Hand-over after the visit to the hobby-car brand

They sell 1/10 scale radio-controlled crawlers and want a waterproof steering servo of standard size, made for them under contract. One unit is to serve several of their cars and the spares counter, so they need 200,000 a year and a place on top for their own label. This is a cheap product. Price comes before refinement.

**What the car does to it**
- 3 kg cm at stall and 0.20 s per 60° without load, both at 6 V. Travel is 90° each way.
- Wheels wedge against rocks, so it stalls for seconds at a time, again and again. It must also hold 0.1 N m for as long as the driver leaves it.
- No more than 2° of free play at the horn.
- The car has a servo saver between horn and steering.
- It drives through streams and mud: IP67. A parked car reaches 60 °C.

**What it fits**
- Chassis opening 41 x 20.5 mm, with four mounting holes of 4.5 mm on 48.5 x 10 mm.
- The skid plate leaves 28 mm below the mounting face.
- The steering link fixes the shaft: axis 10 mm from the middle of the opening, tip 17 mm above the mounting face.
- Standard 25-tooth, 5.9 mm horn spline, with a 2.6 mm tapping screw in the end.
- The lead leaves low down at the shaft end, where there is free room under the chassis. It must reach a receiver 200 mm away and end in the usual three-way plug at 2.54 mm pitch.
- The receiver supplies 4.8 to 6 V, at most 1 A per servo, and a 1 to 2 ms pulse at 50 Hz.

**Mass**
- Under 50 g with the lead.

Processes and suppliers are open.

# The design

**What a wedged wheel asks for**

3 kg cm is 3 × 9.81 × 0.01 = 0.294 N m. On a 10 mm horn that is 29 N sideways on the shaft. 60° in 0.20 s is 300°/s, or 50 rpm. The hard case is repeated stall, because all the motor's power then turns to heat inside a sealed box.

**Motor and gears in 40 mm**

Heights are from the bottom face, and X is from the middle of the case with the output at X = -10. The flange's underside is at 25.5 mm.

The motor is a brushed can, 17 mm across and 15 mm long, standing upright at the far end at X = 9.85. One 18 mm long would push the bottom to 28.5 mm below the mounting face, and the skid plate leaves 28.

It is wound for 13,900 rpm, so the train may be up to 278:1. Four spur stages give 50/9 × 51/10 × 35/10 × 31/12 = 256. The last stage has 11 mm centres. A 16:41 pair in the same 0.5 module would need 14.25 mm, which moves the motor's edge from X = 18.35 to 21.6, outside the case.

Gears 1 and 3 share a pin at X = 1. Gear 2 must sit 9.2 mm from it, right above the motor's pinion. It cannot step aside: its 7.9 mm radius in a gear room of 8.6 mm half width leaves 0.7 mm. So gear 2 is a bell that turns on a pin in a hood over the pinion.

**Torque and teeth**

Behind the driver chip the motor gives 1.85 mN m at stall. At 93 % a stage, 1.85 × 256 × 0.75 = 0.355 N m. The shaft seal takes an estimated 0.015, which leaves about 0.34.

The last mesh carries 0.355 / 0.00775 = 46 N, so its teeth are the coarsest, 5 mm wide. Root stress is estimated at 34 MPa in the acetal output wheel and 38 MPa in gear 3, which is glass-filled nylon for that reason. Gear 2 is acetal, gear 1 plain nylon and the pinion brass. Whether the teeth last through repeated stall is not shown: these stresses must be set against the plastics' fatigue strength at 60 °C and above.

Steel wheels would survive knocks better. The four moulded ones hold about 2.1 cm³, so steel adds 2.1 × 6.4 = 13 g and takes about 46 g to 59. They also cost more. Plastic therefore leans on the car's servo saver.

The gear pins are hardened 1.5 mm needle rollers, pressed into a deck and steadied by blind sockets in the cover. Held at both ends, the centre pin sees 46 × 5.7 × 4.7 / 10.4 = 118 N mm, or 360 MPa. Held only below, it would put 260 N mm into a seat 1.8 mm deep in plastic.

**Holding the output shaft**

The shaft runs in a 6 x 10 x 2.5 mm oiled bronze bush above and on a 5.6 mm hollow post of the deck below. The horn's 29 N puts 29 × 13.8 / 8.4 = 48 N on the bush. The gear adds about 7 N, so the pressure is 55 / (6 × 2.5) = 3.7 MPa. A ball bearing of the same size would fit, but this price does not carry it.

A lug on the output wheel meets two ribs of the cover 100° each way, 10° beyond the commanded travel. The potentiometer's flatted shaft comes up through the post and presses into the gear, so no play separates the sensor from the horn.

**Getting heat out**

The winding is 6 V / 0.67 A = 9 ohm, so stall at 0.62 A makes 3.5 W. In an all-plastic case the half of the can facing the end wall (363 mm²) would lose 3.5 × 0.00145 / (0.3 × 0.000363) = 47 K across a 1.45 mm wall in lasting stall. An all-metal case wastes money on covers full of small bosses.

So only the middle is metal: an extruded 6063 sleeve whose round end wraps the can at 0.2 mm, with heat-conducting paste in the gap. After 3 s of stall the controller cuts the drive to a third, leaving 0.207² × 9 = 0.39 W.

**Keeping streams out**

- **Seams:** a 0.7 mm silicone cord lies in a 0.54 mm deep gland of each cover, squeezed 23 % on the sleeve's end face. It runs inside the four screws, so water in their holes stays outside the seal. Small O-rings under the heads keep out most of the mud.
- **Shaft:** a 6 x 1.2 mm O-ring above the bush, squeezed 19 %. The horn's screw hole is blind, so no water passes down it.
- **Lead:** a rubber grommet in a slot of the bottom cover, open to the seam. The grommet drops in with the lead already through it, and the mould needs no slide. Sealant bonds it to the lead, and its inner flange takes a pull.

**Moulds and the sleeve at 200,000 a year**

Both covers and the deck are injection moulded in glass-filled PBT, which is stiff and takes up little water. All three moulds open straight. The gear cover parts under its flanges, with bush seat, gland and pin sockets on one core, so they stay in line. The sleeve is sawn, faced, drilled, tumbled and anodised. It is the same both ways up and both ways round. The pinion is turned and hobbed. Gaskets and grommet are pressed, and the labels die cut, the top one lying in a 0.2 mm recess.

The running fits, 0.03 mm on the pins and 0.06 mm on the post, are finer than general moulding tolerance. The core pins must be lapped to size.

**Board and lead**

One 1 mm board lies under the motor and potentiometer, whose tabs and pins solder straight into it, so the only wires are the lead's. The driver chip limits current to 0.2 V / 0.27 ohm = 0.74 A, give or take a fifth. With 0.3 ohm it could cut in at 0.53 A, which leaves 0.291 N m at the horn, just short of 0.294. The lead is a three-core ribbon with a slack loop inside. Nothing crosses a moving part.

**Building it and opening it**

1. Press the pins into the deck. Hang the motor, potentiometer and board under it, then solder and lacquer in open view.
2. Slide the sleeve over the lead and board, and lay the upper gasket.
3. Drop in gear 1, gear 2, the output gear and gear 3, and grease them.
4. Close the gear cover with ring and bush in it.
5. Fit lower gasket, grommet and bottom cover. Drive four 2 x 25 mm screws up into the gear cover.
6. Stick on the labels, trim the centre and test.

The same four screws open it for new gears. They cut their thread in plastic, so it will not stand many openings.

**Check against the brief**

- **Opening, holes, spline, plug:** met. The case is 40 x 20 mm. The grommet stands 2.8 mm out, so that end goes in first, tilted.
- **Depth and shaft:** met. 25.6 mm with the sticker, against 28. Axis at 10 mm, tip at 17 mm.
- **Stall torque:** 0.34 N m calculated against 0.294, or 0.32 at the limiter's lower tolerance. It rests on assumed gear efficiency and a cool winding, so to be tested. With the motor at 60 °C the copper's higher resistance alone brings it down to about 0.29, and warm magnets weaken too: a miss. That calls for a motor with more torque at the same speed.
- **Holding 0.1 N m and repeated stall:** a third of the drive pushes with only 0.355 / 3 - 0.015 = 0.103 N m, but friction helps to hold. Even without any, the motor holds 1.85 × 256 / 3 = 0.158 N m at 6 V with a cool winding. At 4.8 V and 60 °C, where copper has 16 % more resistance, that falls to 0.158 × 0.8 / 1.16 = 0.109, before the motor's own heat. Stalls shorter than 3 s keep the full 3.5 W. How hot they make the winding must be worked out, and the firmware may have to cut sooner. Hold and temperature to be tested.
- **Speed:** 13,900 / 256 gives 0.184 s. Seal drag of 0.015 in 0.355 brings it to 0.192 s. The same can wound for 13,200 rpm would take 0.203 s, just over the limit, though at about a tenth less current and heat, stalled or holding. The motor's 2.0 mN m and 0.67 A at stall are scaled from that winding. To be tested.
- **Travel:** met, 90° each way.
- **Free play:** estimated at 1.4° against 2°, most of it bearing play. To be tested.
- **Supply:** met. 0.62 A at stall, and about 0.9 A at the limiter's upper tolerance, against 1 A. Reading the pulse and cutting back at stall rest on the controller's firmware, to be tested.
- **IP67:** to be tested. The land outside the seam gland is only about 0.5 mm wide, and the grommet's crossing of the seam is the likeliest leak.
- **60 °C:** the acetal journal keeps 0.05 - 5.95 × 0.000092 × 40 = 0.028 mm of play. Moulding tolerance and the motor's heat can use that up, so the journal's size limits are still to be worked out; the whole servo is to be tested.
- **Mass:** the parts add up to about 46 g against 50. The motor's 13 g is unconfirmed, and paste, grease and board components are not drawn, so a finished servo must be weighed.
- **Lead:** met, about 255 mm against 200, leaving low at the shaft end.
- **Label:** met, 16.4 x 10.2 mm on top.
- **Price:** not costed, which must be done before release.

One weakness stays open: there is no slip clutch. A knock that gets past the servo saver can strip teeth. We must ask the brand at what torque the saver gives; if the teeth cannot bear it, the gears or the saver must change.

Next, and both before release:

1. Order samples of this motor and of one with more torque at the same speed, check their data and time the horn over 60° at 6 V.
2. At 60 °C, load the horn with 0.1 N m at 4.8 V, then stall it repeatedly at 6 V, each until the motor gets no hotter.

design.py (build123d, millimetres) builds the pieces and their assembly, and ends with product, the parts list, where each made piece names the folder of its shop programs. Its other words: bodies: what moves as one, the first standing still; joins: how the copies of a body hold; joints: a tree, each at 0 in the pose drawn; stops: copies that meet at the end of a range; couples: gears, screws, belts and cables; cables: drawn only; order: each copy with the way it comes from, and how far; show: about six seconds of the product at work; part_of: the larger machine; yearly: how many are made in a year; spec: the ratings, loads, sizes and flows of such a product; drives: what moves each axis; tools: tool points with their payload. Part 1 of 2:

FILE: design.py
"""Standard-size waterproof 3 kg cm hobby servo.

The pieces are drawn in the servo's own frame: X along the case with the output at -X,
Z from the bottom face up the shaft."""
from math import acos, cos, pi, radians, sin, tan

from build123d import *


# Case
CASE_L, CASE_W, CASE_R = 40, 20, 0.8
LOWER_SEAM, UPPER_SEAM = 5, 21.2
DRAFT, ROOM_DRAFT, CORE_DRAFT = 1, 0.8, 0.6
WALL, INNER_R = 1.2, 0.4
LEAD_IN = 0.3
SCREW_X, SCREW_Y = 17.8, 7.8
SCREW_D, SCREW_L, SCREW_HOLE, SCREW_PILOT = 2, 25, 2.2, 1.7  # pilot of 0.85 d for filled resin
SCREW_HEAD_D, SCREW_HEAD_H = 3.5, 1.3  # JIS B 1111 pan head
SCREW_THREAD_L, SCREW_PITCH = 9, 0.6
SCREW_PLACES = [(i * SCREW_X, j * SCREW_Y) for i in (-1, 1) for j in (-1, 1)]

# Seals. Each seam has a cord in a gland of the cover, pressed on the middle case's end face. Outlines are named by their half widths.
CORD, GLAND_H, GLAND_IN, GLAND_OUT = 0.7, 0.54, 8.6, 9.45
OCTAGON_CORE = 5.8  # half width at which the corner radii would vanish
SHAFT_RING, SHAFT_GLAND_D, SHAFT_GLAND_H = (6, 1.2), 7.9, 1.35  # squeezed enough to follow the shaft through its side play
SHAFT_GLAND_MOUTH = (8.5, 0.4)  # the lead-in, wider than the free ring: across, deep
SCREW_RING, SCREW_GLAND_D, SCREW_GLAND_H = (1.8, 0.6), 2.9, 0.8

# Gear train: module, pinion teeth, wheel teeth, profile shift of the pinion and of the wheel, backlash in modules
STAGE_1 = (0.3, 9, 50, 0.45, -0.45, 0.18)
STAGE_2 = (0.3, 10, 51, 0.4, -0.23, 0.14)
STAGE_3 = (0.4, 10, 35, 0.4, 0.14, 0.1)
STAGE_4 = (0.5, 12, 31, 0.42, 0.12, 0.07)
PRESSURE_ANGLE, PINION_DEPTH, WHEEL_DEPTH = 20, 2.25, 2.35  # tooth depths in modules; the wheels have full round roots
OUTPUT_X = -10
CENTRE_X, OUTER_X = 1, 10.2  # the two gear pins; the shifts of stages 2 to 4 make up these centres
MOTOR_X = CENTRE_X + STAGE_1[0] * (STAGE_1[1] + STAGE_1[2]) / 2
FACE_1, FACE_2, FACE_3, FACE_4 = 1, 1.5, 2.8, 5
WHEEL_GAP, END_PLAY, HUB_RISE = 0.3, 0.1, 0.1  # the gap between wheels outlasts the end play of both
RUN_PLAY, POST_PLAY = 0.03, 0.06  # on the diameter, against ground metal and between two mouldings; the core pins are lapped to size
WHEEL_1_Z = 22.2
WHEEL_2_Z = WHEEL_1_Z + FACE_1 + WHEEL_GAP
WHEEL_4_Z = WHEEL_2_Z + FACE_2 + WHEEL_GAP
WHEEL_3_Z = WHEEL_4_Z + FACE_4 + WHEEL_GAP
TRAIN_TOP = WHEEL_3_Z + FACE_3 + HUB_RISE
WEB = 1.5  # of the cored wheels
HUB_3_TOP = WHEEL_3_Z + WEB + 0.3  # sunk in its wheel, so that the cover's boss takes more of the pin
# Gear pins: DIN 5402-3 needle rollers, pressed into the deck and steadied by the cover
PIN_D, CENTRE_PIN_L, OUTER_PIN_L = 1.5, 13.8, 9.8
CENTRE_PIN_Z, OUTER_PIN_Z = 20.3, 25.3
PIN_GRIP, PIN_SOCKET, PIN_BOSS_D = 0.015, 1.51, 4  # the deck's seats are as tight as filled resin bears
PIN_BORE, PIN_SEAT = PIN_D + RUN_PLAY, PIN_D - PIN_GRIP
PIN_BOSS_TOP, SOCKET_LEAD_IN, PIN_END_PLAY = 35.4, 0.4, 0.15  # the sockets' floors shut the pins in
BELL_D, BELL_BORE, BELL_TOP = 10.2, 8, 29.2
GATE_D, DIMPLE_D, DIMPLE_H, BELL_GATE_R = 0.8, 1.4, 0.4, 5.1  # dimples sink gear 2's gate stubs, which face gear 1
PINION_L, PINION_BORE, PINION_CHAMFER = 2.3, 1.5, 0.15
PINION_Z = WHEEL_1_Z + FACE_1 + END_PLAY - PINION_L

# Output. Horn seat: 25-tooth standard servo spline, at size half way up so that a horn pushes on tight, with the pilot hole of a 2.6 tapping screw.
SPLINE_TEETH, SPLINE_D, SPLINE_ROOT, SPLINE_Z, SHAFT_TOP = 25, 5.9, 5.4, 38.1, 42.5
HORN_PILOT, HORN_DEPTH = 2.1, 8
COLLAR_D, HUB_D, RIM_D = 6.7, 8, 11.6
TRAVEL, OVERTRAVEL = 90, 10  # the controller's range each way from centre, and how far beyond it the stops lie
LUG_R, LUG_ANGLE, LUG_H = (4.8, 7), 30, 2
STOP_R, STOP_W = 5.4, 1.6
BUSH_BORE, BUSH_D, BUSH_L = 6, 10, 2.5  # the sizes of an MR106 bearing
BUSH_SEAT, CRUSH_RIBS, CRUSH_D, CRUSH = 10.1, 6, 1, 0.1  # ribs in the seat, and their interference
BUSH_Z = TRAIN_TOP + END_PLAY
JOURNAL_PLAY = 0.05  # warm acetal outgrows the bronze
JOURNAL_D = BUSH_BORE - JOURNAL_PLAY

# Gear cover. Flanges: standard servo pattern, four holes of 4.5 at 48.5 x 10.
FLANGE_Z, FLANGE_T, FLANGE_L, FLANGE_W = 25.5, 3.5, 55.6, 18
MOUNT_L, MOUNT_W, MOUNT_D, MOUNT_SLOT = 48.5, 10, 4.5, 2.4
RIB_L, RIB_H, RIB_W = 4.8, 1.8, 1.6
PARTING_STEP = 0.05
POCKET_X, POCKET_L, POCKET_W, POCKET_DEPTH = (CASE_L + FLANGE_L) / 4, 5.4, 3, 2
SHOULDER_Z, SHOULDER_FALL, ROOF_Z, ROOF_R, EDGE_R = 34, 0.5, 36, 1.2, 0.3
ROOF_FOOT, ROOF_TOP = (-19.3, 11.9, 17.7), (-18.1, 10, 17.3)  # from x, to x, width
GROOVES, GROOVE_X, GROOVE_PITCH, GROOVE_W, GROOVE_Y, GROOVE_DEPTH = 5, -13.7, 4.2, 2.2, 6, 0.3
PAD_Z, PAD_FOOT, PAD_TOP = 36.6, (-3, 17.9, 13.4), (-2.3, 15.8, 11.4)
LABEL_X, LABEL_L, LABEL_W, LABEL_R, LABEL_RECESS = 6.6, 16.4, 10.2, 0.5, 0.2
BOSS_D, BOSS_RIM_Z, BOSS_TOP_D, BOSS_Z, BOSS_HOLE = 13.2, 36.6, 9, 38, 6.2
COVER_PILOT, COVER_ROOM, COVER_CEILING = 8.62, 8.58, 32.7
ROOF_ROOM, ROOF_ROOM_END, ROOF_CEILING, PAD_ROOM = 7.7, 9.7, 34.7, (-1, 14.6, 9.4)

# Middle case: an extruded sleeve whose round ends wrap the motor and take its heat
CASE_ROOM, SPIGOT = 8.7, 8.6  # half widths of its bore as extruded, and of the deck's and bottom cover's pilots in it

# Deck
DECK_Z, RIM_TOP, RIM_IN, RIM_GAP = 19.75, 23, 7.6, 6  # the rim is cut down where gear 1 passes
DECK_TOP = DECK_Z + WALL
POST_D, POST_TOP, POST_FOOT_D, POST_FOOT_TOP, POST_BORE = 5.6, 27.6, 6.8, 21.9, 3.3
HOOD_D, HOOD_TOP, HOOD_GAP, HOOD_POST_D, HOOD_POST_TOP = 7.4, 24.9, 0.15, 4.6, 27.6
CRADLE_H, CRADLE_ANGLE, RIB_T = 8, 100, 1
CHEEK_L, CHEEK_H = 8, 2.5
LEG_D, LEG_Y, PEG_D, PEG_L, PEG_PLAY = 2.3, 6.25, 1.2, 0.9, 0.1  # legs above the board; pegs on them and above the motor
GATE_POCKET_L, GATE_POCKET_DEPTH = 5, 0.5  # sinks the gate's stub below the pilot's face

# Bottom cover
BEVEL_H, BEVEL_W = 2, 1
NOTCH, NOTCH_R = 5, 2.7
LIP_H, LIP_IN, FLOOR_BEVEL = 1, 7.7, 1
BOARD_RIB, TAIL_PAD_D = 6.4, 4.4  # the board's ribs begin this far from the centre line; a ring backs the motor
BOARD_RIB_X = -11.5  # beside the board's peg slots
PILOT_TOP = BEVEL_H + SCREW_L + 0.5  # above this the screw pilots only core the corners

# Grommet and lead; sections are (width, height)
LEAD_Z, CORE_D = 3.2, 1.2
LEAD_WEB = 0.5  # the ribbon's thickness between its cores
GROMMET_FLANGE, GROMMET_FLANGE_T = (8.2, 3.8), 1.2
GROMMET_NOSE, GROMMET_L = (5.6, 2.6), 2.8
SLOT_W, SLOT_Z, SLOT_R, SLOT_DRAFT = 5.2, 2.05, 0.8, 5  # the grommet's slot, open to the seam
NECK_L, GROMMET_SQUEEZE, LEAD_GRIP = 2.4, 0.15, 0.1  # squeeze on each side of the neck; how much the holes are under the cores
ANCHOR, ANCHOR_T = (7.4, 3.8), 1.2  # the flange behind the wall
LOOP_R, LOOP_Z = 3 * CORE_D, 8.8  # the lead's service loop above the board: radius, height of its centre
LOOP_X = -CASE_L / 2 + NECK_L + ANCHOR_T
# The middle core's way, by quarter turns of the coil, in the frame of the assembly
COIL = [(-27.5, -3.3, 9.7), (-34.3, 1.9, 7.4), (-35.9, 11.5, 4.1), (-25.6, 14.9, 1.8),
        (-20.8, 10.4, 7.8), (-30.5, 11.1, 15.1), (-36.6, 20.4, 8.1), (-24.5, 22.5, 1.2),
        (-18.4, 21.9, 8.2), (-27.2, 22.9, 15.8), (-34.3, 28.6, 8.9), (-22.9, 29.6, 1.4),
        (-14.5, 28.7, 8.1), (-24, 28.9, 15.6), (-31.3, 32.9, 8.6), (-21.8, 35.6, 1.2),
        (-13.1, 37.6, 8.4), (-22.2, 36.9, 16.1), (-30.3, 39.5, 8.2)]
COIL_AXIS = (0.3, 1, 0)

# Plug: three-way radio-control plug, 2.54 pitch, for 0.64 square pins; J type, with the key beside the signal contact
PLUG_L, PLUG_W, PLUG_T, PLUG_PITCH, PLUG_KEY = 14, 8, 2.6, 2.54, (1.4, 0.8)
CONTACT_L, CONTACT_W, PLUG_PIN, PLUG_NOSE = 11, 1.7, 0.64, 0.8
PLUG_AT, PLUG_TURN = (-25.5, 45, PLUG_T / 2), 0

# Motor
MOTOR_D, CAN_L, CAP_D, CAP_L = 17, 13.6, 14.4, 1.4
MOTOR_BOSS_D, MOTOR_BOSS_H, TAIL_H, MOTOR_SHAFT = 5, 1, 1.5, 1.5
MOTOR_SEAT_D = MOTOR_BOSS_D + RUN_PLAY
MOTOR_PEG_Y = 5.5  # one hole in the can's face takes the torque, and lets it sit one way round only
KNURL_D = 1.6  # crest of the straight knurl on the shaft's end
TAB_Y, TAB = 5.5, (1.2, 0.3, 2)
ARMATURE_D, ARMATURE_L, AIR_GAP = 11.6, 9, 0.3

# Potentiometer
POT_W, POT_H, POT_BUSH_D, POT_BUSH_H = 10, 5, 4.5, 1.3
POT_SHAFT, POT_FLATS, POT_SHAFT_TOP, POT_GRIP = 3, 2, 31.5, 0.04  # the gear's socket is tight across the flats
POT_PIN_Y, POT_PIN_PITCH, POT_PIN = 4, 2.5, (0.8, 0.4, 12)  # stiff pins that reach through the board
POT_SCREW_X, POT_SCREW_L, POT_SCREW_FLANGE, POT_BOSS_D = -2.9, 5, 5.6, 4
POT_BOSS_H = POT_H - 0.15  # short, so that the screw's flange bears on the body

# Board; it lies with its parts toward the bottom cover, so its y is the servo's -Y
BOARD_T, BOARD_HALF, BOARD_END = 1, 7.5, -14.5
BOARD_NOTCH_X, BOARD_NOTCH_W, BOARD_NOTCH_R = -11.6, 5, 1  # the lead's way up
BOARD_TOP = DECK_Z - CAN_L - CAP_L
BOARD_Z = BOARD_TOP - BOARD_T
BOARD_PLAY = 0.15  # under the board and the motor, so that they cannot hold the seam open
WIRE_PITCH, WIRE_HOLE, PIN_HOLE, TAB_HOLE, TAIL_HOLE = 2, 0.8, 1.2, 1.6, 5.4
LEAD_PADS = [(LOOP_X + 3 * LOOP_R, k * WIRE_PITCH) for k in (-1, 0, 1)]
POT_PADS = [(OUTPUT_X + k * POT_PIN_PITCH, POT_PIN_Y) for k in (-1, 0, 1)]
MOTOR_PADS = [(MOTOR_X, k * TAB_Y) for k in (-1, 1)]
LEG_PLACES = [(OUTPUT_X, k * LEG_Y) for k in (-1, 1)]

# Films
FILM = 0.1
STICKER_D, STICKER_X, STICKER_Z = 11, 1.5, 28.4
OVAL_L, OVAL_W = 11, 7


# ---------------------------------------------------------------- sketches

def level(z, down=False):
    """The sketch plane at height z, facing up or down."""
    return Plane(origin=(0, 0, z), x_dir=(1, 0, 0), z_dir=(0, 0, -1 if down else 1))


def lean(height, angle=DRAFT):
    """What a drafted wall loses over that height."""
    return height * tan(radians(angle))


def oblong(plane, length, width, radius=0, at=((0, 0),)):
    with BuildSketch(plane) as outline:
        with Locations(*at):
            if radius:
                RectangleRounded(length, width, radius)
            else:
                Rectangle(length, width)
    return outline.sketch


def span(z, size, radius=0):
    """A rectangle on the centre line: size is (from x, to x, width)."""
    return oblong(level(z), size[1] - size[0], size[2], radius, [((size[0] + size[1]) / 2, 0)])


def disc(plane, diameter, at=((0, 0),)):
    with BuildSketch(plane) as outline:
        with Locations(*at):
            Circle(diameter / 2)
    return outline.sketch


def octagon(plane, half):
    """The eight-sided outline that passes inside the screws."""
    flat = half * tan(pi / 8)
    upper = [(half - OUTPUT_X, flat), (flat - OUTPUT_X, half), (OUTPUT_X - flat, half), (OUTPUT_X - half, flat)]
    with BuildSketch(plane) as outline:
        Polygon(*upper, *[(x, -y) for x, y in reversed(upper)], align=None)
        fillet(outline.vertices(), max(half - OCTAGON_CORE, 0.5))
    return outline.sketch


def oval(plane, half, left=-MOTOR_X, right=MOTOR_X):
    """Straight sides, and half-round ends about left and right."""
    with BuildSketch(plane) as outline:
        with Locations(((left + right) / 2, 0)):
            SlotCenterToCenter(right - left, 2 * half)
    return outline.sketch


def gland(plane):
    with BuildSketch(plane) as outline:
        add(octagon(Plane.XY, GLAND_OUT))
        add(octagon(Plane.XY, GLAND_IN), mode=Mode.SUBTRACT)
    return outline.sketch


def slot_section(plane, grow=0):
    """The grommet's slot, seen along the lead and about its axis; grown, it is the grommet's free neck."""
    low, high = SLOT_Z - LEAD_Z - grow, LOWER_SEAM - LEAD_Z + grow
    foot = SLOT_W / 2 + grow
    head = foot + lean(high - low, SLOT_DRAFT)
    with BuildSketch(plane) as outline:
        Polygon((-foot, low), (foot, low), (head, high), (-head, high), align=None)
        fillet(outline.vertices().group_by(Axis.Y)[0], SLOT_R + grow)
    return outline.sketch


def lead_holes(plane):
    """The ribbon's section, a little under size."""
    with BuildSketch(plane) as outline:
        with GridLocations(CORE_D, 0, 3, 1):
            Circle((CORE_D - LEAD_GRIP) / 2)
        Rectangle(2 * CORE_D, LEAD_WEB - LEAD_GRIP)
    return outline.sketch


def polar(radius, angle):
    return radius * cos(angle), radius * sin(angle)


def sector(plane, radii, angle, x=0):
    """Part of a ring about (x, 0), centred on the -X side."""
    arcs = [[Vector(x, 0) + Vector(polar(r, pi + k * radians(angle) / 2)) for k in (-1, 0, 1)] for r in radii]
    with BuildSketch(plane) as outline:
        with BuildLine():
            for arc in arcs:
                ThreePointArc(*arc)
            for end in (0, 2):
                Line(arcs[0][end], arcs[1][end])
        make_face()
    return outline.sketch


def turned(points, x=0):
    """A half section (radius, z) for revolving about the upright axis through x."""
    with BuildSketch(Plane.XZ) as section:
        Polygon(*[(x + r, z) for r, z in points], align=None)
    return section.sketch


def upright(x, y=0):
    return Axis((x, y, 0), (0, 0, 1))


def double_flat(plane, diameter, across):
    with BuildSketch(plane) as outline:
        Circle(diameter / 2)
        Rectangle(across, diameter + 1, mode=Mode.INTERSECT)
    return outline.sketch


def tip_radius(module, count, shift):
    return module * (count / 2 + 1 + shift)


def teeth(z, module, count, shift, depth, thinning=0):
    """An involute gear with round roots; one tooth is centred on +X."""
    alpha = radians(PRESSURE_ANGLE)
    base, tip = module * count / 2 * cos(alpha), tip_radius(module, count, shift)
    root, form = tip - depth * module, tip - 2.05 * module
    start = max(base, form)

    def half_angle(r):
        roll = acos(min(base / r, 1))
        return (pi / 2 + 2 * shift * tan(alpha) - thinning) / count + tan(alpha) - alpha - tan(roll) + roll

    radii = [start + (tip - start) * (k / 4) ** 1.5 for k in range(5)]
    foot, land, pitch = half_angle(start), half_angle(tip), 2 * pi / count
    edges = []
    for middle in (k * pitch for k in range(count)):
        for side in (-1, 1):
            edges.append(Edge.make_spline([Vector(polar(r, middle + side * half_angle(r))) for r in radii]))
            if form < start:
                edges.append(Edge.make_line(polar(form, middle + side * foot), polar(start, middle + side * foot)))
        edges.append(Edge.make_three_point_arc(polar(tip, middle - land), polar(tip, middle), polar(tip, middle + land)))
        edges.append(Edge.make_three_point_arc(polar(form, middle + foot), polar(root, middle + pitch / 2), polar(form, middle + pitch - foot)))
    with BuildSketch(level(z)) as outline:
        make_face(edges)
    return outline.sketch


def pinion_teeth(z, stage):
    module, count, _, shift, _, _ = stage
    return teeth(z, module, count, shift, PINION_DEPTH)


def wheel_teeth(z, stage):
    """The backlash comes off the wheel."""
    module, _, count, _, shift, backlash = stage
    return teeth(z, module, count, shift, WHEEL_DEPTH, backlash)


def wheel_tip(stage):
    return tip_radius(stage[0], stage[2], stage[4])


def ring_section(bore, cord):
    with BuildSketch(Plane.XZ) as section:
        with Locations(((bore + cord) / 2, 0)):
            Circle(cord / 2)
    return section.sketch


def cross_recess(z, size):
    with BuildSketch(level(z, down=True)) as outline:
        Rectangle(size, size / 4)
        Rectangle(size / 4, size)
    return outline.sketch


# ---------------------------------------------------------------- case

def make_gear_cover():
    flange_top = FLANGE_Z + FLANGE_T
    mounts = [(i * MOUNT_L / 2, j * MOUNT_W / 2) for i in (-1, 1) for j in (-1, 1)]
    sockets = [(CENTRE_X, HUB_3_TOP + END_PLAY, CENTRE_PIN_Z + CENTRE_PIN_L), (OUTER_X, TRAIN_TOP + END_PLAY, OUTER_PIN_Z + OUTER_PIN_L)]
    with BuildPart() as cover:
        # Shell, drafted both ways from the parting line under the flanges
        extrude(oblong(level(FLANGE_Z), CASE_L - 2 * PARTING_STEP, CASE_W - 2 * PARTING_STEP, CASE_R), SHOULDER_Z - FLANGE_Z, taper=CORE_DRAFT)
        with BuildSketch(Plane.XZ):
            Polygon((ROOF_FOOT[1], SHOULDER_Z), (CASE_L / 2, SHOULDER_Z - SHOULDER_FALL), (CASE_L / 2, SHOULDER_Z), align=None)
        extrude(amount=CASE_W / 2, both=True, mode=Mode.SUBTRACT)
        fillet(cover.edges().filter_by(lambda e: e.bounding_box().min.Z > flange_top and abs(e.center().X - ROOF_FOOT[1]) > 0.1), EDGE_R)
        extrude(oblong(level(FLANGE_Z, down=True), CASE_L, CASE_W, CASE_R), FLANGE_Z - UPPER_SEAM, taper=CORE_DRAFT)

        # Flanges with slotted holes, cored from below, and their ribs
        with BuildPart() as flanges:
            extrude(oblong(level(FLANGE_Z), FLANGE_L, FLANGE_W, 0.5), FLANGE_T, taper=DRAFT)
            fillet(flanges.edges().group_by(Axis.Z)[-1], EDGE_R)
            slot_l = FLANGE_L - MOUNT_L
            slots = [(x + slot_l / 2 * (1 if x > 0 else -1), y) for x, y in mounts]
            extrude(oblong(level(flange_top, down=True), slot_l, MOUNT_SLOT, at=slots), FLANGE_T, taper=DRAFT, mode=Mode.SUBTRACT)
            with Locations(*[(x, y, FLANGE_Z) for x, y in mounts]):
                Cone(MOUNT_D / 2, MOUNT_D / 2 + lean(FLANGE_T), FLANGE_T, align=(Align.CENTER, Align.CENTER, Align.MIN), mode=Mode.SUBTRACT)
            with Locations(*[(x, y, flange_top) for x, y in mounts]):
                Cone(MOUNT_D / 2 - 0.2, MOUNT_D / 2 + 0.4, 0.4, align=(Align.CENTER, Align.CENTER, Align.MAX), mode=Mode.SUBTRACT)
            extrude(oblong(level(FLANGE_Z), POCKET_L, POCKET_W, CASE_R, [(-POCKET_X, 0), (POCKET_X, 0)]), POCKET_DEPTH, taper=DRAFT, mode=Mode.SUBTRACT)
        with BuildSketch(Plane.XZ):
            with BuildLine():
                root, toe = CASE_L / 2 - 0.5, CASE_L / 2 + RIB_L
                Polyline((root, flange_top + RIB_H), (root, flange_top), (toe, flange_top))
                TangentArc((root, flange_top + RIB_H), (toe, flange_top), tangent=(1, -0.05))
            make_face()
            mirror(about=Plane.YZ)
        extrude(amount=RIB_W / 2, both=True)

        # Roof with its cross grooves, which run over the edge and down to the shoulder
        with BuildPart() as roof:
            loft([span(SHOULDER_Z, ROOF_FOOT), span(ROOF_Z, ROOF_TOP)], ruled=True)
            fillet(roof.edges().group_by(Axis.Z)[-1].filter_by(Axis.Y), ROOF_R)
            chamfer(roof.edges().filter_by(lambda e: abs(e.center().Y) > 1 and e.center().Z > SHOULDER_Z + 0.1), 0.2)
            with BuildSketch(Plane.YZ.offset(GROOVE_X)) as groove:
                Polygon((GROOVE_Y, ROOF_Z), (GROOVE_Y, ROOF_Z - GROOVE_DEPTH), (ROOF_TOP[2] / 2 - GROOVE_DEPTH, ROOF_Z - GROOVE_DEPTH),
                        (ROOF_FOOT[2] / 2 - GROOVE_DEPTH, SHOULDER_Z), (CASE_W / 2, SHOULDER_Z), (CASE_W / 2, ROOF_Z), align=None)
                mirror(about=Plane.YZ)
            for k in range(GROOVES):
                extrude(groove.sketch.translate((k * GROOVE_PITCH, 0, 0)), GROOVE_W / 2, both=True, mode=Mode.SUBTRACT)

        # Label pad and output boss
        loft([span(SHOULDER_Z - SHOULDER_FALL, PAD_FOOT, 0.4), span(PAD_Z, PAD_TOP, 0.4)], ruled=True)
        extrude(oblong(level(PAD_Z, down=True), LABEL_L + 0.4, LABEL_W + 0.4, 0.4, [(LABEL_X, 0)]), LABEL_RECESS, mode=Mode.SUBTRACT)
        with BuildSketch(Plane.XZ) as boss:
            with Locations((OUTPUT_X, 0)):
                Polygon((0, ROOF_CEILING), (BOSS_D / 2 + 0.05, ROOF_CEILING), (BOSS_D / 2 - 0.05, BOSS_RIM_Z), (BOSS_TOP_D / 2, BOSS_Z), (0, BOSS_Z), align=None)
            fillet(boss.vertices().sort_by(Axis.Y)[2:].filter_by(lambda v: v.X > OUTPUT_X + 1), 0.8)
        revolve(axis=upright(OUTPUT_X))

        # Gland, pilot for the deck, and the gear room, whose round ends leave ledges that hold the deck down
        extrude(octagon(level(UPPER_SEAM), GLAND_OUT), GLAND_H, mode=Mode.SUBTRACT)
        extrude(octagon(level(UPPER_SEAM), COVER_PILOT), RIM_TOP - UPPER_SEAM, taper=CORE_DRAFT, mode=Mode.SUBTRACT)
        with BuildSketch(level(COVER_CEILING), mode=Mode.PRIVATE) as roof_room:
            with Locations((OUTPUT_X, 0)):
                Circle(ROOF_ROOM)
                Rectangle(ROOF_ROOM_END - OUTPUT_X, 2 * ROOF_ROOM, align=(Align.MIN, Align.CENTER))
            fillet(roof_room.vertices().group_by(Axis.X)[-1], 1)
        for outline, depth in ((oval(level(RIM_TOP), COVER_ROOM, OUTPUT_X, -OUTPUT_X), COVER_CEILING - RIM_TOP),
                               (roof_room.sketch, ROOF_CEILING - COVER_CEILING),
                               (span(COVER_CEILING, PAD_ROOM, 1), PAD_Z - LABEL_RECESS - WALL - COVER_CEILING)):
            with BuildPart(mode=Mode.SUBTRACT) as room:
                extrude(outline, depth, taper=ROOM_DRAFT)
                fillet(room.edges().group_by(Axis.Z)[-1], INNER_R)

        # Bush housing, pin bosses and the two stop ribs
        extrude(disc(level(ROOF_CEILING + 0.2, down=True), BUSH_D + 2 * WALL, [(OUTPUT_X, 0)]), ROOF_CEILING + 0.2 - BUSH_Z, taper=DRAFT)
        for x, mouth, _ in sockets:
            extrude(disc(level(PIN_BOSS_TOP, down=True), PIN_BOSS_D, [(x, 0)]), PIN_BOSS_TOP - mouth, taper=DRAFT)
        for reach, bottom, top in ((COVER_ROOM, WHEEL_3_Z, COVER_CEILING), (ROOF_ROOM, COVER_CEILING, ROOF_CEILING)):
            with BuildSketch(level(bottom)):
                with Locations(Location((OUTPUT_X, 0), 180 - TRAVEL - OVERTRAVEL - LUG_ANGLE / 2)):
                    with Locations((STOP_R, 0)):
                        Rectangle(reach, STOP_W, align=(Align.MIN, Align.MAX))
                Rectangle(CASE_L, 2 * (reach + 0.2), mode=Mode.INTERSECT)
                mirror(about=Plane.XZ)
            extrude(amount=top + 0.2 - bottom)

        # Bush seat with its crush ribs, shaft ring gland, pin sockets and screw pilots
        seat, gland_z = BUSH_SEAT / 2, BUSH_Z + BUSH_L
        revolve(turned([(0, BUSH_Z), (seat + 0.2, BUSH_Z), (seat, BUSH_Z + LEAD_IN), (seat, gland_z), (SHAFT_GLAND_MOUTH[0] / 2, gland_z),
                        (SHAFT_GLAND_D / 2, gland_z + SHAFT_GLAND_MOUTH[1]), (SHAFT_GLAND_D / 2, gland_z + SHAFT_GLAND_H),
                        (BOSS_HOLE / 2, gland_z + SHAFT_GLAND_H), (BOSS_HOLE / 2, BOSS_Z), (0, BOSS_Z)], OUTPUT_X),
                upright(OUTPUT_X), mode=Mode.SUBTRACT)
        with BuildSketch(level(BUSH_Z + LEAD_IN)):
            with Locations((OUTPUT_X, 0)):
                with PolarLocations((BUSH_D - CRUSH + CRUSH_D) / 2, CRUSH_RIBS):
                    Circle(CRUSH_D / 2)
        extrude(amount=BUSH_L - LEAD_IN)
        for x, mouth, pin_top in sockets:
            with Locations(level(mouth, down=True) * Pos(x, 0)):
                CounterSinkHole(PIN_SOCKET / 2, PIN_SOCKET / 2 + SOCKET_LEAD_IN, pin_top + PIN_END_PLAY - mouth, 90)
        with Locations(*[level(UPPER_SEAM, down=True) * Pos(x, y) for x, y in SCREW_PLACES]):
            CounterSinkHole(SCREW_PILOT / 2, SCREW_HOLE / 2, PILOT_TOP - UPPER_SEAM, 60)
        extrude(disc(level(PILOT_TOP), SCREW_PILOT, SCREW_PLACES), COVER_CEILING - SHOULDER_FALL - PILOT_TOP, taper=DRAFT, mode=Mode.SUBTRACT)
    return cover.part


def make_middle_case():
    """It fits either way up and either way round."""
    with BuildPart() as case:
        extrude(oblong(level(LOWER_SEAM), CASE_L, CASE_W, CASE_R), UPPER_SEAM - LOWER_SEAM)
        # Bore and screw holes
        extrude(oval(level(LOWER_SEAM), CASE_ROOM), UPPER_SEAM - LOWER_SEAM, mode=Mode.SUBTRACT)
        with Locations(*[(x, y, UPPER_SEAM) for x, y in SCREW_PLACES]):
            Hole(SCREW_HOLE / 2)
    return case.part


def motor_seat():
    """Half section of the seat for the motor's boss, and of the pinion's room above it."""
    r = MOTOR_SEAT_D / 2
    return turned([(0, DECK_Z), (r + LEAD_IN, DECK_Z), (r, DECK_Z + LEAD_IN), (r, DECK_TOP), (r - 0.05, WHEEL_2_Z), (0, WHEEL_2_Z)], MOTOR_X)


def make_deck():
    """Carries the gears above, and motor, potentiometer and board below."""
    hood_x = CENTRE_X + wheel_tip(STAGE_1) + HOOD_GAP
    with BuildPart() as deck:
        # Tray: a pilot in the middle case, and a rim that rests on it, centres the gear cover and is the gland's inner wall
        extrude(oval(level(DECK_Z), SPIGOT), UPPER_SEAM - DECK_Z)
        extrude(octagon(level(UPPER_SEAM), GLAND_IN), RIM_TOP - UPPER_SEAM, taper=CORE_DRAFT)
        chamfer(deck.edges().group_by(Axis.Z)[0] + deck.edges().group_by(Axis.Z)[-1], LEAD_IN)
        extrude(oval(level(DECK_TOP), RIM_IN), RIM_TOP - DECK_TOP, mode=Mode.SUBTRACT)
        extrude(oblong(level(WHEEL_1_Z - WHEEL_GAP), RIM_GAP, CASE_W, at=[(CENTRE_X, 0)]), RIM_TOP - DECK_TOP, mode=Mode.SUBTRACT)
        extrude(oblong(level(DECK_Z), GATE_POCKET_L, 2 * GATE_POCKET_DEPTH, at=[(0, SPIGOT)]), UPPER_SEAM - DECK_Z, mode=Mode.SUBTRACT)

        # Hollow post for the output gear, and the centre pin's boss
        revolve(turned([(0, DECK_TOP), (POST_FOOT_D / 2, DECK_TOP), (POST_FOOT_D / 2, POST_FOOT_TOP), (POST_D / 2 + 0.04, POST_FOOT_TOP), (POST_D / 2, WHEEL_4_Z - WHEEL_GAP),
                        (POST_D / 2, POST_TOP - LEAD_IN), (POST_D / 2 - LEAD_IN, POST_TOP), (0, POST_TOP)], OUTPUT_X), upright(OUTPUT_X))
        extrude(disc(level(DECK_TOP), PIN_BOSS_D, [(CENTRE_X, 0)]), WHEEL_1_Z - END_PLAY - DECK_TOP, taper=DRAFT)

        # Hood over the pinion, with the outer pin's post; both have a flat, past which gear 1 drops onto its pin
        for diameter, top in ((HOOD_D, HOOD_TOP), (HOOD_POST_D, HOOD_POST_TOP)):
            with BuildSketch(level(DECK_TOP)):
                with Locations((OUTER_X, 0)):
                    Circle(diameter / 2)
                with Locations((hood_x, 0)):
                    Rectangle(HOOD_D, HOOD_D + 1, align=(Align.MIN, Align.CENTER), mode=Mode.INTERSECT)
            extrude(amount=top - DECK_TOP, taper=CORE_DRAFT)
        revolve(motor_seat(), upright(MOTOR_X), mode=Mode.SUBTRACT)

        # Motor cradle and peg, potentiometer cheeks and screw boss, the board's legs and their pegs
        cradle = MOTOR_D / 2 + 0.05
        extrude(sector(level(DECK_Z, down=True), (cradle, cradle + WALL), CRADLE_ANGLE, MOTOR_X), CRADLE_H, taper=CORE_DRAFT)
        cheek_y = (POT_W + RIB_T) / 2 + 0.05
        extrude(oblong(level(DECK_Z, down=True), CHEEK_L, RIB_T, at=[(OUTPUT_X, j * cheek_y) for j in (-1, 1)]), CHEEK_H)
        extrude(disc(level(DECK_Z, down=True), POT_BOSS_D, [(POT_SCREW_X, 0)]), POT_BOSS_H, taper=CORE_DRAFT)
        extrude(disc(level(DECK_Z, down=True), LEG_D, LEG_PLACES), DECK_Z - BOARD_TOP, taper=CORE_DRAFT)
        for x, y, z in [(MOTOR_X, MOTOR_PEG_Y, DECK_Z), *[(x, y, BOARD_TOP) for x, y in LEG_PLACES]]:
            with BuildPart() as peg:
                extrude(disc(level(z - PEG_L), PEG_D, [(x, y)]), PEG_L)
                chamfer(peg.edges().group_by(Axis.Z)[0], LEAD_IN)

        # Bores, pin seats and the screw's pilot
        bush_r, bush_top = POT_BUSH_D / 2 + 0.05, DECK_Z + POT_BUSH_H + END_PLAY
        revolve(turned([(0, DECK_Z), (bush_r + LEAD_IN, DECK_Z), (bush_r, DECK_Z + LEAD_IN), (bush_r, bush_top), (POST_BORE / 2 + 0.07, bush_top),
                        (POST_BORE / 2, POST_TOP), (0, POST_TOP)], OUTPUT_X), upright(OUTPUT_X), mode=Mode.SUBTRACT)
        for x, top, floor in ((CENTRE_X, WHEEL_1_Z - END_PLAY, CENTRE_PIN_Z), (OUTER_X, HOOD_POST_TOP, OUTER_PIN_Z)):
            with Locations((x, 0, top)):
                CounterSinkHole(PIN_SEAT / 2, PIN_SEAT / 2 + 0.15, top - floor, 90)
        with Locations(level(DECK_Z - POT_BOSS_H, down=True) * Pos(POT_SCREW_X, 0)):
            CounterSinkHole(SCREW_PILOT / 2, SCREW_HOLE / 2, POT_BOSS_H + POT_SCREW_L + 0.5 - POT_H, 60)
    return deck.part


def lead_plane():
    """The outer face of the end wall at the lead, facing inward."""
    return Plane(origin=(-CASE_L / 2, 0, LEAD_Z), x_dir=(0, 1, 0), z_dir=(1, 0, 0))


def make_bottom_cover():
    lip_top = LOWER_SEAM + LIP_H
    with BuildPart() as cover:
        # Tray with bevelled edges, notched at the corners for the screw heads
        loft([oblong(level(0), CASE_L - 2 * BEVEL_W, CASE_W - 2 * BEVEL_W, CASE_R), oblong(level(BEVEL_H), CASE_L, CASE_W, CASE_R)], ruled=True)
        extrude(oblong(level(BEVEL_H), CASE_L, CASE_W, CASE_R), LOWER_SEAM - BEVEL_H)
        corners = [(i * CASE_L / 2, j * CASE_W / 2) for i in (-1, 1) for j in (-1, 1)]
        extrude(oblong(level(BEVEL_H, down=True), 2 * NOTCH, 2 * NOTCH, NOTCH_R, corners), BEVEL_H, taper=-DRAFT, mode=Mode.SUBTRACT)

        # Pilot lip, gland and the hollow
        extrude(oval(level(LOWER_SEAM), SPIGOT), LIP_H)
        chamfer(cover.edges().group_by(Axis.Z)[-1], LEAD_IN)
        extrude(gland(level(LOWER_SEAM, down=True)), GLAND_H, mode=Mode.SUBTRACT)
        with BuildPart(mode=Mode.SUBTRACT) as hollow:
            extrude(oval(level(lip_top, down=True), LIP_IN), lip_top - WALL, taper=CORE_DRAFT)
            chamfer(hollow.edges().group_by(Axis.Z)[0], FLOOR_BEVEL)

        # Ribs under the board and a ring under the motor's rear bearing
        rib_l = LIP_IN + 0.4 - BOARD_RIB
        ribs = [(BOARD_RIB_X, j * (BOARD_RIB + rib_l / 2)) for j in (-1, 1)]
        extrude(oblong(level(WALL), RIB_T, rib_l, at=ribs), BOARD_Z - BOARD_PLAY - WALL, taper=DRAFT)
        with BuildSketch(level(WALL)):
            with Locations((MOTOR_X, 0)):
                Circle(TAIL_PAD_D / 2)
                Circle(TAIL_PAD_D / 2 - RIB_T, mode=Mode.SUBTRACT)
        extrude(amount=BOARD_TOP - TAIL_H - BOARD_PLAY - WALL)

        # Slot for the grommet's neck, and a pocket for its inner flange
        pocket_x = -CASE_L / 2 + NECK_L
        extrude(span(WALL, (pocket_x, pocket_x + 2 * ANCHOR_T + FLOOR_BEVEL, ANCHOR[0] + 0.2)), LOWER_SEAM - WALL, taper=-CORE_DRAFT, mode=Mode.SUBTRACT)
        extrude(span(LOWER_SEAM, (-CASE_L / 2, OUTPUT_X, ANCHOR[0] + 0.6)), LIP_H, mode=Mode.SUBTRACT)
        extrude(slot_section(lead_plane()), NECK_L, mode=Mode.SUBTRACT)

        # Screw holes with their ring glands
        with Locations(*[level(BEVEL_H, down=True) * Pos(x, y) for x, y in SCREW_PLACES]):
            CounterBoreHole(SCREW_HOLE / 2, SCREW_GLAND_D / 2, SCREW_GLAND_H, LOWER_SEAM - BEVEL_H)
    return cover.part


def make_seam_gasket():
    """Round cord, drawn at its free size; the screws squeeze it by 23 %, and it fills 84 % of its gland."""
    path = octagon(level(0), (GLAND_IN + GLAND_OUT) / 2).wire()
    with BuildPart() as gasket:
        sweep(disc(Plane(origin=path @ 0, z_dir=path % 0), CORD), path)
    return gasket.part


def make_grommet():
    """Along Z, from the case's end wall inward, with Y toward the seam; neck and holes are drawn at their free size."""
    with BuildPart() as grommet:
        extrude(oblong(level(0, down=True), *GROMMET_FLANGE, 0.5), GROMMET_FLANGE_T)
        fillet(grommet.edges().group_by(Axis.Z)[0], EDGE_R)
        extrude(oblong(level(0, down=True), *GROMMET_NOSE, 0.5), GROMMET_L)
        fillet(grommet.edges().group_by(Axis.Z)[0], EDGE_R)
        # Neck, with the seam gasket's gland carried across it; inner flange; holes that grip the lead
        extrude(slot_section(level(0), GROMMET_SQUEEZE), NECK_L)
        with BuildSketch(Plane.YZ):
            with Locations((LOWER_SEAM - LEAD_Z - GLAND_H, CASE_L / 2 + OUTPUT_X - GLAND_OUT)):
                Rectangle(2 * GLAND_H, GLAND_OUT - GLAND_IN, align=Align.MIN)
        extrude(amount=ANCHOR[0] / 2, both=True, mode=Mode.SUBTRACT)
        extrude(oblong(level(NECK_L), *ANCHOR, 0.5), ANCHOR_T)
        extrude(lead_holes(level(-GROMMET_L)), GROMMET_L + NECK_L + ANCHOR_T, mode=Mode.SUBTRACT)
    return grommet.part


# ---------------------------------------------------------------- gears

def pin_bore(z0, z1):
    """With a lead-in below, where the standing pin enters."""
    r = PIN_BORE / 2
    return turned([(0, z0), (r + LEAD_IN, z0), (r, z0 + LEAD_IN), (r, z1), (0, z1)])


def make_pinion():
    tip = tip_radius(STAGE_1[0], STAGE_1[1], STAGE_1[3])
    with BuildPart() as pinion:
        extrude(pinion_teeth(0, STAGE_1), PINION_L)
        revolve(turned([(tip - PINION_CHAMFER, PINION_L), (tip + 0.1, PINION_L - PINION_CHAMFER - 0.1), (tip + 0.1, PINION_L)]), Axis.Z, mode=Mode.SUBTRACT)
        with Locations(level(0, down=True)):
            CounterSinkHole(PINION_BORE / 2, PINION_BORE / 2 + 0.1, PINION_L, 90)
    return pinion.part


def make_first_gear():
    top = WHEEL_4_Z - END_PLAY / 2
    with BuildPart() as gear:
        extrude(wheel_teeth(WHEEL_1_Z, STAGE_1), FACE_1)
        extrude(pinion_teeth(WHEEL_1_Z + FACE_1, STAGE_2), top - WHEEL_1_Z - FACE_1)
        revolve(pin_bore(WHEEL_1_Z, top), Axis.Z, mode=Mode.SUBTRACT)
    return gear.part


def make_second_gear():
    """A bell over the hood: wheel at its mouth, pinion on its crown."""
    ceiling = HOOD_POST_TOP + END_PLAY
    with BuildPart() as gear:
        extrude(wheel_teeth(WHEEL_2_Z, STAGE_2), FACE_2)
        extrude(disc(level(WHEEL_2_Z + FACE_2), BELL_D), BELL_TOP - WHEEL_2_Z - FACE_2, taper=DRAFT)
        fillet(gear.edges().group_by(Axis.Z)[-1], 0.6)
        extrude(pinion_teeth(BELL_TOP, STAGE_3).rotate(Axis.Z, 180 / STAGE_3[1]), TRAIN_TOP - BELL_TOP)
        with BuildPart(mode=Mode.SUBTRACT) as hollow:
            extrude(disc(level(WHEEL_2_Z), BELL_BORE), ceiling - WHEEL_2_Z, taper=DRAFT)
            fillet(hollow.edges().group_by(Axis.Z)[-1], 0.4)
        revolve(pin_bore(ceiling, TRAIN_TOP), Axis.Z, mode=Mode.SUBTRACT)
        with BuildSketch(level(WHEEL_2_Z)):
            with PolarLocations(BELL_GATE_R, 3):
                Circle(DIMPLE_D / 2)
        extrude(amount=DIMPLE_H, taper=20, mode=Mode.SUBTRACT)
    return gear.part


def make_third_gear():
    top, floor = WHEEL_3_Z + FACE_3, WHEEL_3_Z + WEB
    rim = wheel_tip(STAGE_3) - WHEEL_DEPTH * STAGE_3[0] - WALL
    with BuildPart() as gear:
        extrude(pinion_teeth(WHEEL_4_Z, STAGE_4).rotate(Axis.Z, 180 / STAGE_4[1]), WHEEL_3_Z - WHEEL_4_Z)
        extrude(wheel_teeth(WHEEL_3_Z, STAGE_3), FACE_3)
        revolve(turned([(0, floor), (rim - 0.3, floor), (rim, floor + 0.3), (rim + 0.02, top), (0, top)]), Axis.Z, mode=Mode.SUBTRACT)
        extrude(disc(level(floor), PIN_BOSS_D), HUB_3_TOP - floor, taper=DRAFT)
        revolve(pin_bore(WHEEL_4_Z, HUB_3_TOP), Axis.Z, mode=Mode.SUBTRACT)
    return gear.part


def make_output_gear():
    wheel_top, thrust = WHEEL_4_Z + FACE_4, POST_TOP + END_PLAY
    swell = lean((SHAFT_TOP - SPLINE_Z) / 2, CORE_DRAFT)
    crest = SPLINE_D / 2 + swell
    with BuildPart() as gear:
        # Wheel, collar, journal and stop lug
        extrude(wheel_teeth(WHEEL_4_Z, STAGE_4), FACE_4)
        revolve(turned([(0, wheel_top), (COLLAR_D / 2, wheel_top), (COLLAR_D / 2 - lean(TRAIN_TOP - wheel_top, CORE_DRAFT), TRAIN_TOP), (JOURNAL_D / 2, TRAIN_TOP),
                        (JOURNAL_D / 2, BUSH_Z + BUSH_L + SHAFT_GLAND_H / 2), (crest, SPLINE_Z), (0, SPLINE_Z)]), Axis.Z)
        extrude(sector(level(wheel_top), LUG_R, LUG_ANGLE), LUG_H)

        # Spline
        with BuildPart():
            quarter, flank = pi / 2 / SPLINE_TEETH, (SPLINE_D + SPLINE_ROOT) / 4 + swell
            with BuildSketch(level(SPLINE_Z)):
                with BuildLine():
                    for k in range(0, 4 * SPLINE_TEETH, 2):
                        crown = SPLINE_ROOT / 2 + swell if k % 4 else crest
                        ThreePointArc(polar(flank, (k - 1) * quarter), polar(crown, k * quarter), polar(flank, (k + 1) * quarter))
                make_face()
            extrude(amount=SHAFT_TOP - SPLINE_Z, taper=CORE_DRAFT)
            r = SPLINE_ROOT / 2 - 0.1
            revolve(turned([(r, SHAFT_TOP), (r + 0.5, SHAFT_TOP - 0.5), (r + 0.5, SHAFT_TOP)]), Axis.Z, mode=Mode.SUBTRACT)
        floor = SHAFT_TOP - HORN_DEPTH
        revolve(turned([(0, floor), (HORN_PILOT / 2 - 0.04, floor), (HORN_PILOT / 2 + 0.04, SHAFT_TOP - LEAD_IN), (HORN_PILOT / 2 + LEAD_IN, SHAFT_TOP), (0, SHAFT_TOP)]),
                Axis.Z, mode=Mode.SUBTRACT)

        # Coring, the bore that runs on the deck's post, and the potentiometer's socket
        web_z, bore = wheel_top - WEB, (POST_D + POST_PLAY) / 2
        revolve(turned([(HUB_D / 2, WHEEL_4_Z), (RIM_D / 2, WHEEL_4_Z), (RIM_D / 2 - 0.05, web_z - 0.3), (RIM_D / 2 - 0.35, web_z),
                        (HUB_D / 2 + 0.35, web_z), (HUB_D / 2 + 0.05, web_z - 0.3)]), Axis.Z, mode=Mode.SUBTRACT)
        revolve(turned([(0, WHEEL_4_Z), (bore + LEAD_IN, WHEEL_4_Z), (bore, WHEEL_4_Z + LEAD_IN), (bore, thrust), (0, thrust)]), Axis.Z, mode=Mode.SUBTRACT)
        socket = (POT_SHAFT + 0.1, POT_FLATS - POT_GRIP)
        extrude(double_flat(level(thrust), *socket), POT_SHAFT_TOP + 0.3 - thrust, mode=Mode.SUBTRACT)
        loft([double_flat(level(thrust), *(size + 2 * LEAD_IN for size in socket)), double_flat(level(thrust + LEAD_IN), *socket)], ruled=True, mode=Mode.SUBTRACT)
    return gear.part


# ---------------------------------------------------------------- board and films

def board_outline():
    with BuildSketch() as outline:
        add(oval(Plane.XY, BOARD_HALF))
        with Locations((BOARD_END, 0)):
            Rectangle(CASE_W, CASE_W, align=(Align.MAX, Align.CENTER), mode=Mode.SUBTRACT)
            RectangleRounded(2 * (BOARD_NOTCH_X - BOARD_END), BOARD_NOTCH_W, BOARD_NOTCH_R, mode=Mode.SUBTRACT)
        with Locations((MOTOR_X, 0)):
            Circle(TAIL_HOLE / 2, mode=Mode.SUBTRACT)
        for x, y in LEG_PLACES:
            SlotCenterPoint((x, 2 * y), (x, y), PEG_D + PEG_PLAY, mode=Mode.SUBTRACT)
    return outline.sketch


def make_board():
    with BuildPart() as board:
        extrude(board_outline(), BOARD_T)
        for places, d in ((MOTOR_PADS, TAB_HOLE), (LEAD_PADS, WIRE_HOLE), (POT_PADS, PIN_HOLE)):
            extrude(disc(level(0), d, places), BOARD_T, mode=Mode.SUBTRACT)
    return board.part


def make_top_label():
    with BuildPart() as label:
        extrude(oblong(level(0), LABEL_L, LABEL_W, LABEL_R), FILM)
    return label.part


def make_side_sticker():
    with BuildPart() as sticker:
        extrude(disc(level(0), STICKER_D), FILM)
    return sticker.part


def make_bottom_sticker():
    with BuildPart() as sticker:
        with BuildSketch():
            Ellipse(OVAL_L / 2, OVAL_W / 2)
        extrude(amount=FILM)
    return sticker.part


# ---------------------------------------------------------------- bought parts

def make_motor():
    """Can with magnets, brush cap and tabs, as one body; the front face is at z = 0."""
    back, room = -CAN_L - CAP_L, ARMATURE_D / 2 + AIR_GAP
    with BuildPart() as motor:
        extrude(disc(level(0, down=True), MOTOR_D), CAN_L)
        fillet(motor.edges().group_by(Axis.Z)[-1], 0.6)
        extrude(disc(level(0), MOTOR_BOSS_D), MOTOR_BOSS_H)
        chamfer(motor.edges().group_by(Axis.Z)[-1], LEAD_IN)
        extrude(disc(level(back), CAP_D), CAP_L)
        extrude(disc(level(back, down=True), MOTOR_BOSS_D), TAIL_H)
        extrude(oblong(level(back, down=True), *TAB[:2], at=[(0, y) for _, y in MOTOR_PADS]), TAB[2])
        bore = MOTOR_SHAFT / 2 + 0.02
        revolve(turned([(0, back - 1), (bore, back - 1), (bore, -CAN_L), (room, -CAN_L), (room, -0.6), (bore, -0.6), (bore, MOTOR_BOSS_H), (0, MOTOR_BOSS_H)]),
                Axis.Z, mode=Mode.SUBTRACT)
        with Locations((0, MOTOR_PEG_Y, 0)):
            Hole((PEG_D + PEG_PLAY) / 2, PEG_L + 0.3)
    return motor.part


def make_motor_rotor():
    """Shaft, three-pole armature and commutator."""
    tail = -CAN_L - CAP_L - 0.9
    with BuildPart() as rotor:
        extrude(disc(level(tail), MOTOR_SHAFT), PINION_Z - DECK_Z - tail)
        extrude(disc(level(PINION_Z - DECK_Z), KNURL_D), PINION_L)
        chamfer(rotor.edges().group_by(Axis.Z)[-1], 0.15)
        with BuildSketch(level(-1.5, down=True)):
            Circle(ARMATURE_D / 2)
            with PolarLocations(ARMATURE_D / 2, 3):
                Rectangle(ARMATURE_D / 2, 1.4, mode=Mode.SUBTRACT)
        extrude(amount=ARMATURE_L)
        extrude(disc(level(-0.7, down=True), 3), CAN_L - 0.8)
    return rotor.part


def make_potentiometer():
    """The face that seats under the deck is at z = 0."""
    with BuildPart() as pot:
        extrude(oblong(level(0, down=True), POT_W, POT_W, 1), POT_H)
        chamfer(pot.edges().group_by(Axis.Z)[-1], LEAD_IN)
        extrude(disc(level(0), POT_BUSH_D), POT_BUSH_H)
        pins = [(x - OUTPUT_X, -y) for x, y in POT_PADS]
        extrude(oblong(level(-POT_H - POT_PIN[2]), *POT_PIN[:2], at=pins), POT_PIN[2])
        chamfer(pot.edges().group_by(Axis.Z)[0].filter_by(Axis.Y), LEAD_IN)
        bore = POT_SHAFT / 2 + 0.03
        revolve(turned([(0, -3.1), (3.6, -3.1), (3.6, -1.4), (bore, -1.4), (bore, POT_BUSH_H), (0, POT_BUSH_H)]), Axis.Z, mode=Mode.SUBTRACT)
    return pot.part


def make_potentiometer_shaft():
    """Wiper disc and shaft with two flats."""
    flats_z = POST_TOP - 0.3 - DECK_Z
    with BuildPart() as shaft:
        revolve(turned([(0, -3), (3.5, -3), (3.5, -1.5), (POT_SHAFT / 2, -1.5), (POT_SHAFT / 2, flats_z), (0, flats_z)]), Axis.Z)
        extrude(double_flat(level(flats_z), POT_SHAFT, POT_FLATS), POT_SHAFT_TOP - DECK_Z - flats_z)
        chamfer(shaft.edges().group_by(Axis.Z)[-1], LEAD_IN)
    return shaft.part

def tapping_screw(length, flange=0):
    """Pan head with a cross recess, on a washer flange if one is given."""
    r, head, lift = SCREW_D / 2, SCREW_HEAD_D / 2, 0.4 * bool(flange)
    collar = [(flange / 2, 0), (flange / 2, lift)] if flange else []
    with BuildPart() as screw:
        revolve(turned([(0, -length), (0.5, -length), (r, 0.8 - length), (r, 0), *collar, (head, lift), (head, SCREW_HEAD_H), (0, SCREW_HEAD_H)]), Axis.Z)
        fillet(screw.edges().group_by(Axis.Z)[-1], 0.7)
        extrude(cross_recess(SCREW_HEAD_H, 2), 0.9, taper=8, mode=Mode.SUBTRACT)
    return screw.part


def make_case_screw():
    return tapping_screw(SCREW_L)


def make_potentiometer_screw():
    return tapping_screw(POT_SCREW_L, POT_SCREW_FLANGE)


def make_pin(length):
    with BuildPart() as pin:
        extrude(disc(level(0), PIN_D), length)
        chamfer(pin.edges().filter_by(GeomType.CIRCLE), 0.15)
    return pin.part


def make_bush():
    with BuildPart() as bush:
        with BuildSketch():
            Circle(BUSH_D / 2)
            Circle(BUSH_BORE / 2, mode=Mode.SUBTRACT)
        extrude(amount=BUSH_L)
        chamfer(bush.edges().filter_by(GeomType.CIRCLE), 0.15)
    return bush.part


def make_o_ring(bore, cord):
    with BuildPart() as ring:
        revolve(ring_section(bore, cord), Axis.Z)
    return ring.part


def make_plug():
    """Along X from the wire end, with three contact rooms, latch windows and a key rib."""
    ways = [(k * PLUG_PITCH, 0) for k in (-1, 0, 1)]
    with BuildPart() as plug:
        extrude(oblong(Plane.YZ, PLUG_W, PLUG_T, 0.2), PLUG_L)
        extrude(oblong(Plane.YZ.offset(2), PLUG_KEY[0] + 0.4, PLUG_KEY[1], at=[(-(PLUG_W + PLUG_KEY[0] - 0.4) / 2, (PLUG_T - PLUG_KEY[1]) / 2)]), PLUG_L - 2)
        extrude(oblong(Plane.YZ, CONTACT_W + 0.1, CONTACT_W + 0.1, at=ways), PLUG_L - PLUG_NOSE, mode=Mode.SUBTRACT)
        extrude(oblong(Plane.YZ, 1, 1, at=ways), PLUG_L, mode=Mode.SUBTRACT)
        extrude(oblong(level(-PLUG_T / 2), 3, 1.4, at=[(PLUG_L - 6, y) for y, _ in ways]), PLUG_T / 2, mode=Mode.SUBTRACT)
    return plug.part


def make_plug_contact():
    """Crimp barrel and square socket, along X."""
    with BuildPart() as contact:
        extrude(oblong(Plane.YZ, CONTACT_W, CONTACT_W, 0.3), CONTACT_L)
        extrude(disc(Plane.YZ, CORE_D + 0.1), 3, mode=Mode.SUBTRACT)
        extrude(oblong(Plane.YZ.offset(CONTACT_L), PLUG_PIN, PLUG_PIN), -6, mode=Mode.SUBTRACT)
    return contact.part


# ---------------------------------------------------------------- assembly

LYING = Pos(0, 0, CASE_W / 2) * Rot(90, 0, 0)
PLUG_PLACE = Pos(*PLUG_AT) * Rot(0, 0, PLUG_TURN)
CONTACT_X = PLUG_L - PLUG_NOSE - CONTACT_L
UP, DOWN = [0, -1, 0], [0, 1, 0]  # along the shaft, in the frame of the assembly


def place(x, y, z):
    return LYING * Pos(x, y, z)


def point(x, y, z):
    return [round(v, 3) for v in place(x, y, z).position]


if __name__ == "__main__":
    gasket, screw, screw_ring, contact = make_seam_gasket(), make_case_screw(), make_o_ring(*SCREW_RING), make_plug_contact()
    head_down = Rot(180, 0, 0)
    side_face = place(STICKER_X, CASE_W / 2 - lean(STICKER_Z - FLANGE_Z, CORE_DRAFT), STICKER_Z) * Rot(CORE_DRAFT - 90, 0, 0)
    assembly = Compound(children=[
        LYING * make_middle_case(),  # Middle case-1
        LYING * make_deck(),  # Deck-1
        LYING * make_gear_cover(),  # Gear cover-1
        LYING * make_bottom_cover(),  # Bottom cover-1
        *[place(0, 0, z) * gasket for z in (LOWER_SEAM - GLAND_H / 2, UPPER_SEAM + GLAND_H / 2)],  # Seam gasket
        LYING * lead_plane().location * make_grommet(),  # Grommet-1
        place(OUTPUT_X, 0, 0) * make_output_gear(),  # Output gear-1
        place(CENTRE_X, 0, 0) * make_third_gear(),  # Third gear-1
        place(OUTER_X, 0, 0) * make_second_gear(),  # Second gear-1
        place(CENTRE_X, 0, 0) * make_first_gear(),  # First gear-1
        place(MOTOR_X, 0, PINION_Z) * make_pinion(),  # Pinion-1
        place(CENTRE_X, 0, CENTRE_PIN_Z) * make_pin(CENTRE_PIN_L),  # Centre pin-1
        place(OUTER_X, 0, OUTER_PIN_Z) * make_pin(OUTER_PIN_L),  # Outer pin-1
        place(OUTPUT_X, 0, BUSH_Z) * make_bush(),  # Output bush-1
        place(OUTPUT_X, 0, BUSH_Z + BUSH_L + SHAFT_GLAND_H / 2) * make_o_ring(*SHAFT_RING),  # Shaft ring-1
        place(MOTOR_X, 0, DECK_Z) * make_motor(),  # Motor-1
        place(MOTOR_X, 0, DECK_Z) * make_motor_rotor(),  # Motor rotor-1
        place(OUTPUT_X, 0, DECK_Z) * make_potentiometer(),  # Potentiometer-1
        place(OUTPUT_X, 0, DECK_Z) * make_potentiometer_shaft(),  # Potentiometer shaft-1
        place(POT_SCREW_X, 0, DECK_Z - POT_H) * head_down * make_potentiometer_screw(),  # Potentiometer screw-1
        place(0, 0, BOARD_TOP) * head_down * make_board(),  # Board-1
        *[place(x, y, BEVEL_H) * head_down * screw for x, y in SCREW_PLACES],  # Case screw
        *[place(x, y, BEVEL_H + SCREW_GLAND_H / 2) * screw_ring for x, y in SCREW_PLACES],  # Screw ring
        PLUG_PLACE * make_plug(),  # Plug-1
        *[PLUG_PLACE * Pos(CONTACT_X, k * PLUG_PITCH, 0) * contact for k in (1, 0, -1)],  # Plug contact
        place(LABEL_X, 0, PAD_Z - LABEL_RECESS) * make_top_label(),  # Top label-1
        side_face * make_side_sticker(),  # Side sticker-1
        place(0, 0, 0) * head_down * make_bottom_sticker(),  # Bottom sticker-1
    ])


def lead_core(k):
    """One core of the flat lead, from its pad through the service loop, the grommet and the coil into the plug: 1 ground, 0 supply, -1 signal."""
    out, along = Vector(-1, 0, 0), Vector(1, 0, 0).rotate(Axis.Z, PLUG_TURN)
    nose = Vector(point(-CASE_L / 2 - GROMMET_L, 0, LEAD_Z))
    mouth = Vector(PLUG_AT)
    middle = Edge.make_spline([nose, *map(Vector, COIL), mouth], [out, along], scale=False)
    steps = 4 * len(COIL)
    spots = []
    for i in range(steps + 1):
        heading = middle % (i / steps)
        twist = min(max((i - 4) / 9, 0), 1)  # upright at the grommet, flat in the coil
        spread = max(1 - (steps - i) / 6, 0)  # the cores part before the plug
        across = Vector(0, 0, 1) * (1 - twist) + Vector(COIL_AXIS) * twist
        across = (across - heading * across.dot(heading)).normalized()
        spots.append(middle @ (i / steps) + across * k * (CORE_D + (PLUG_PITCH - CORE_D) * spread ** 2 * (3 - 2 * spread)))
    headings = [out, *((b - a).normalized() for a, b in zip(spots, spots[2:])), along]
    pad_x, pad_y = LEAD_PADS[k + 1]
    way = [(Vector(point(pad_x, pad_y, BOARD_TOP)), Vector(UP)),
           (Vector(point(pad_x, pad_y, LOOP_Z)), Vector(UP)),
           (Vector(point(pad_x - LOOP_R, (pad_y + k * CORE_D) / 2, LOOP_Z + LOOP_R)), out),
           (Vector(point(LOOP_X + LOOP_R, k * CORE_D, LOOP_Z)), Vector(DOWN)),
           (Vector(point(LOOP_X + LOOP_R, k * CORE_D, LEAD_Z + LOOP_R)), Vector(DOWN)),
           (Vector(point(LOOP_X, k * CORE_D, LEAD_Z)), out),
           *zip(spots, headings),
           ((PLUG_PLACE * Pos(CONTACT_X + 2.5, k * PLUG_PITCH, 0)).position, along)]
    return [["case", [round(v, 2) for v in at], [round(v, 3) for v in heading]] for at, heading in way]


def shaft(name, x, **more):
    return {"name": name, "type": "hinge", "on": "case", "moves": name, "at": point(x, 0, WHEEL_3_Z), "axis": UP, **more}


def mesh(follows, drive, stage, between):
    return {"follows": follows, "drive": drive, "ratio": -stage[2] / stage[1], "between": between}


MOTOR_NAME = "brushed DC motor 17 x 15, 6 V, 13900 rpm, 2.0 mN m and 0.67 A at stall, knurled shaft"
POT_NAME = "servo potentiometer 5k linear, 10 mm, 220 degrees, long board pins"
PLUG_NAME = "three-way radio-control plug 2.54 with crimp sockets, 3 A"
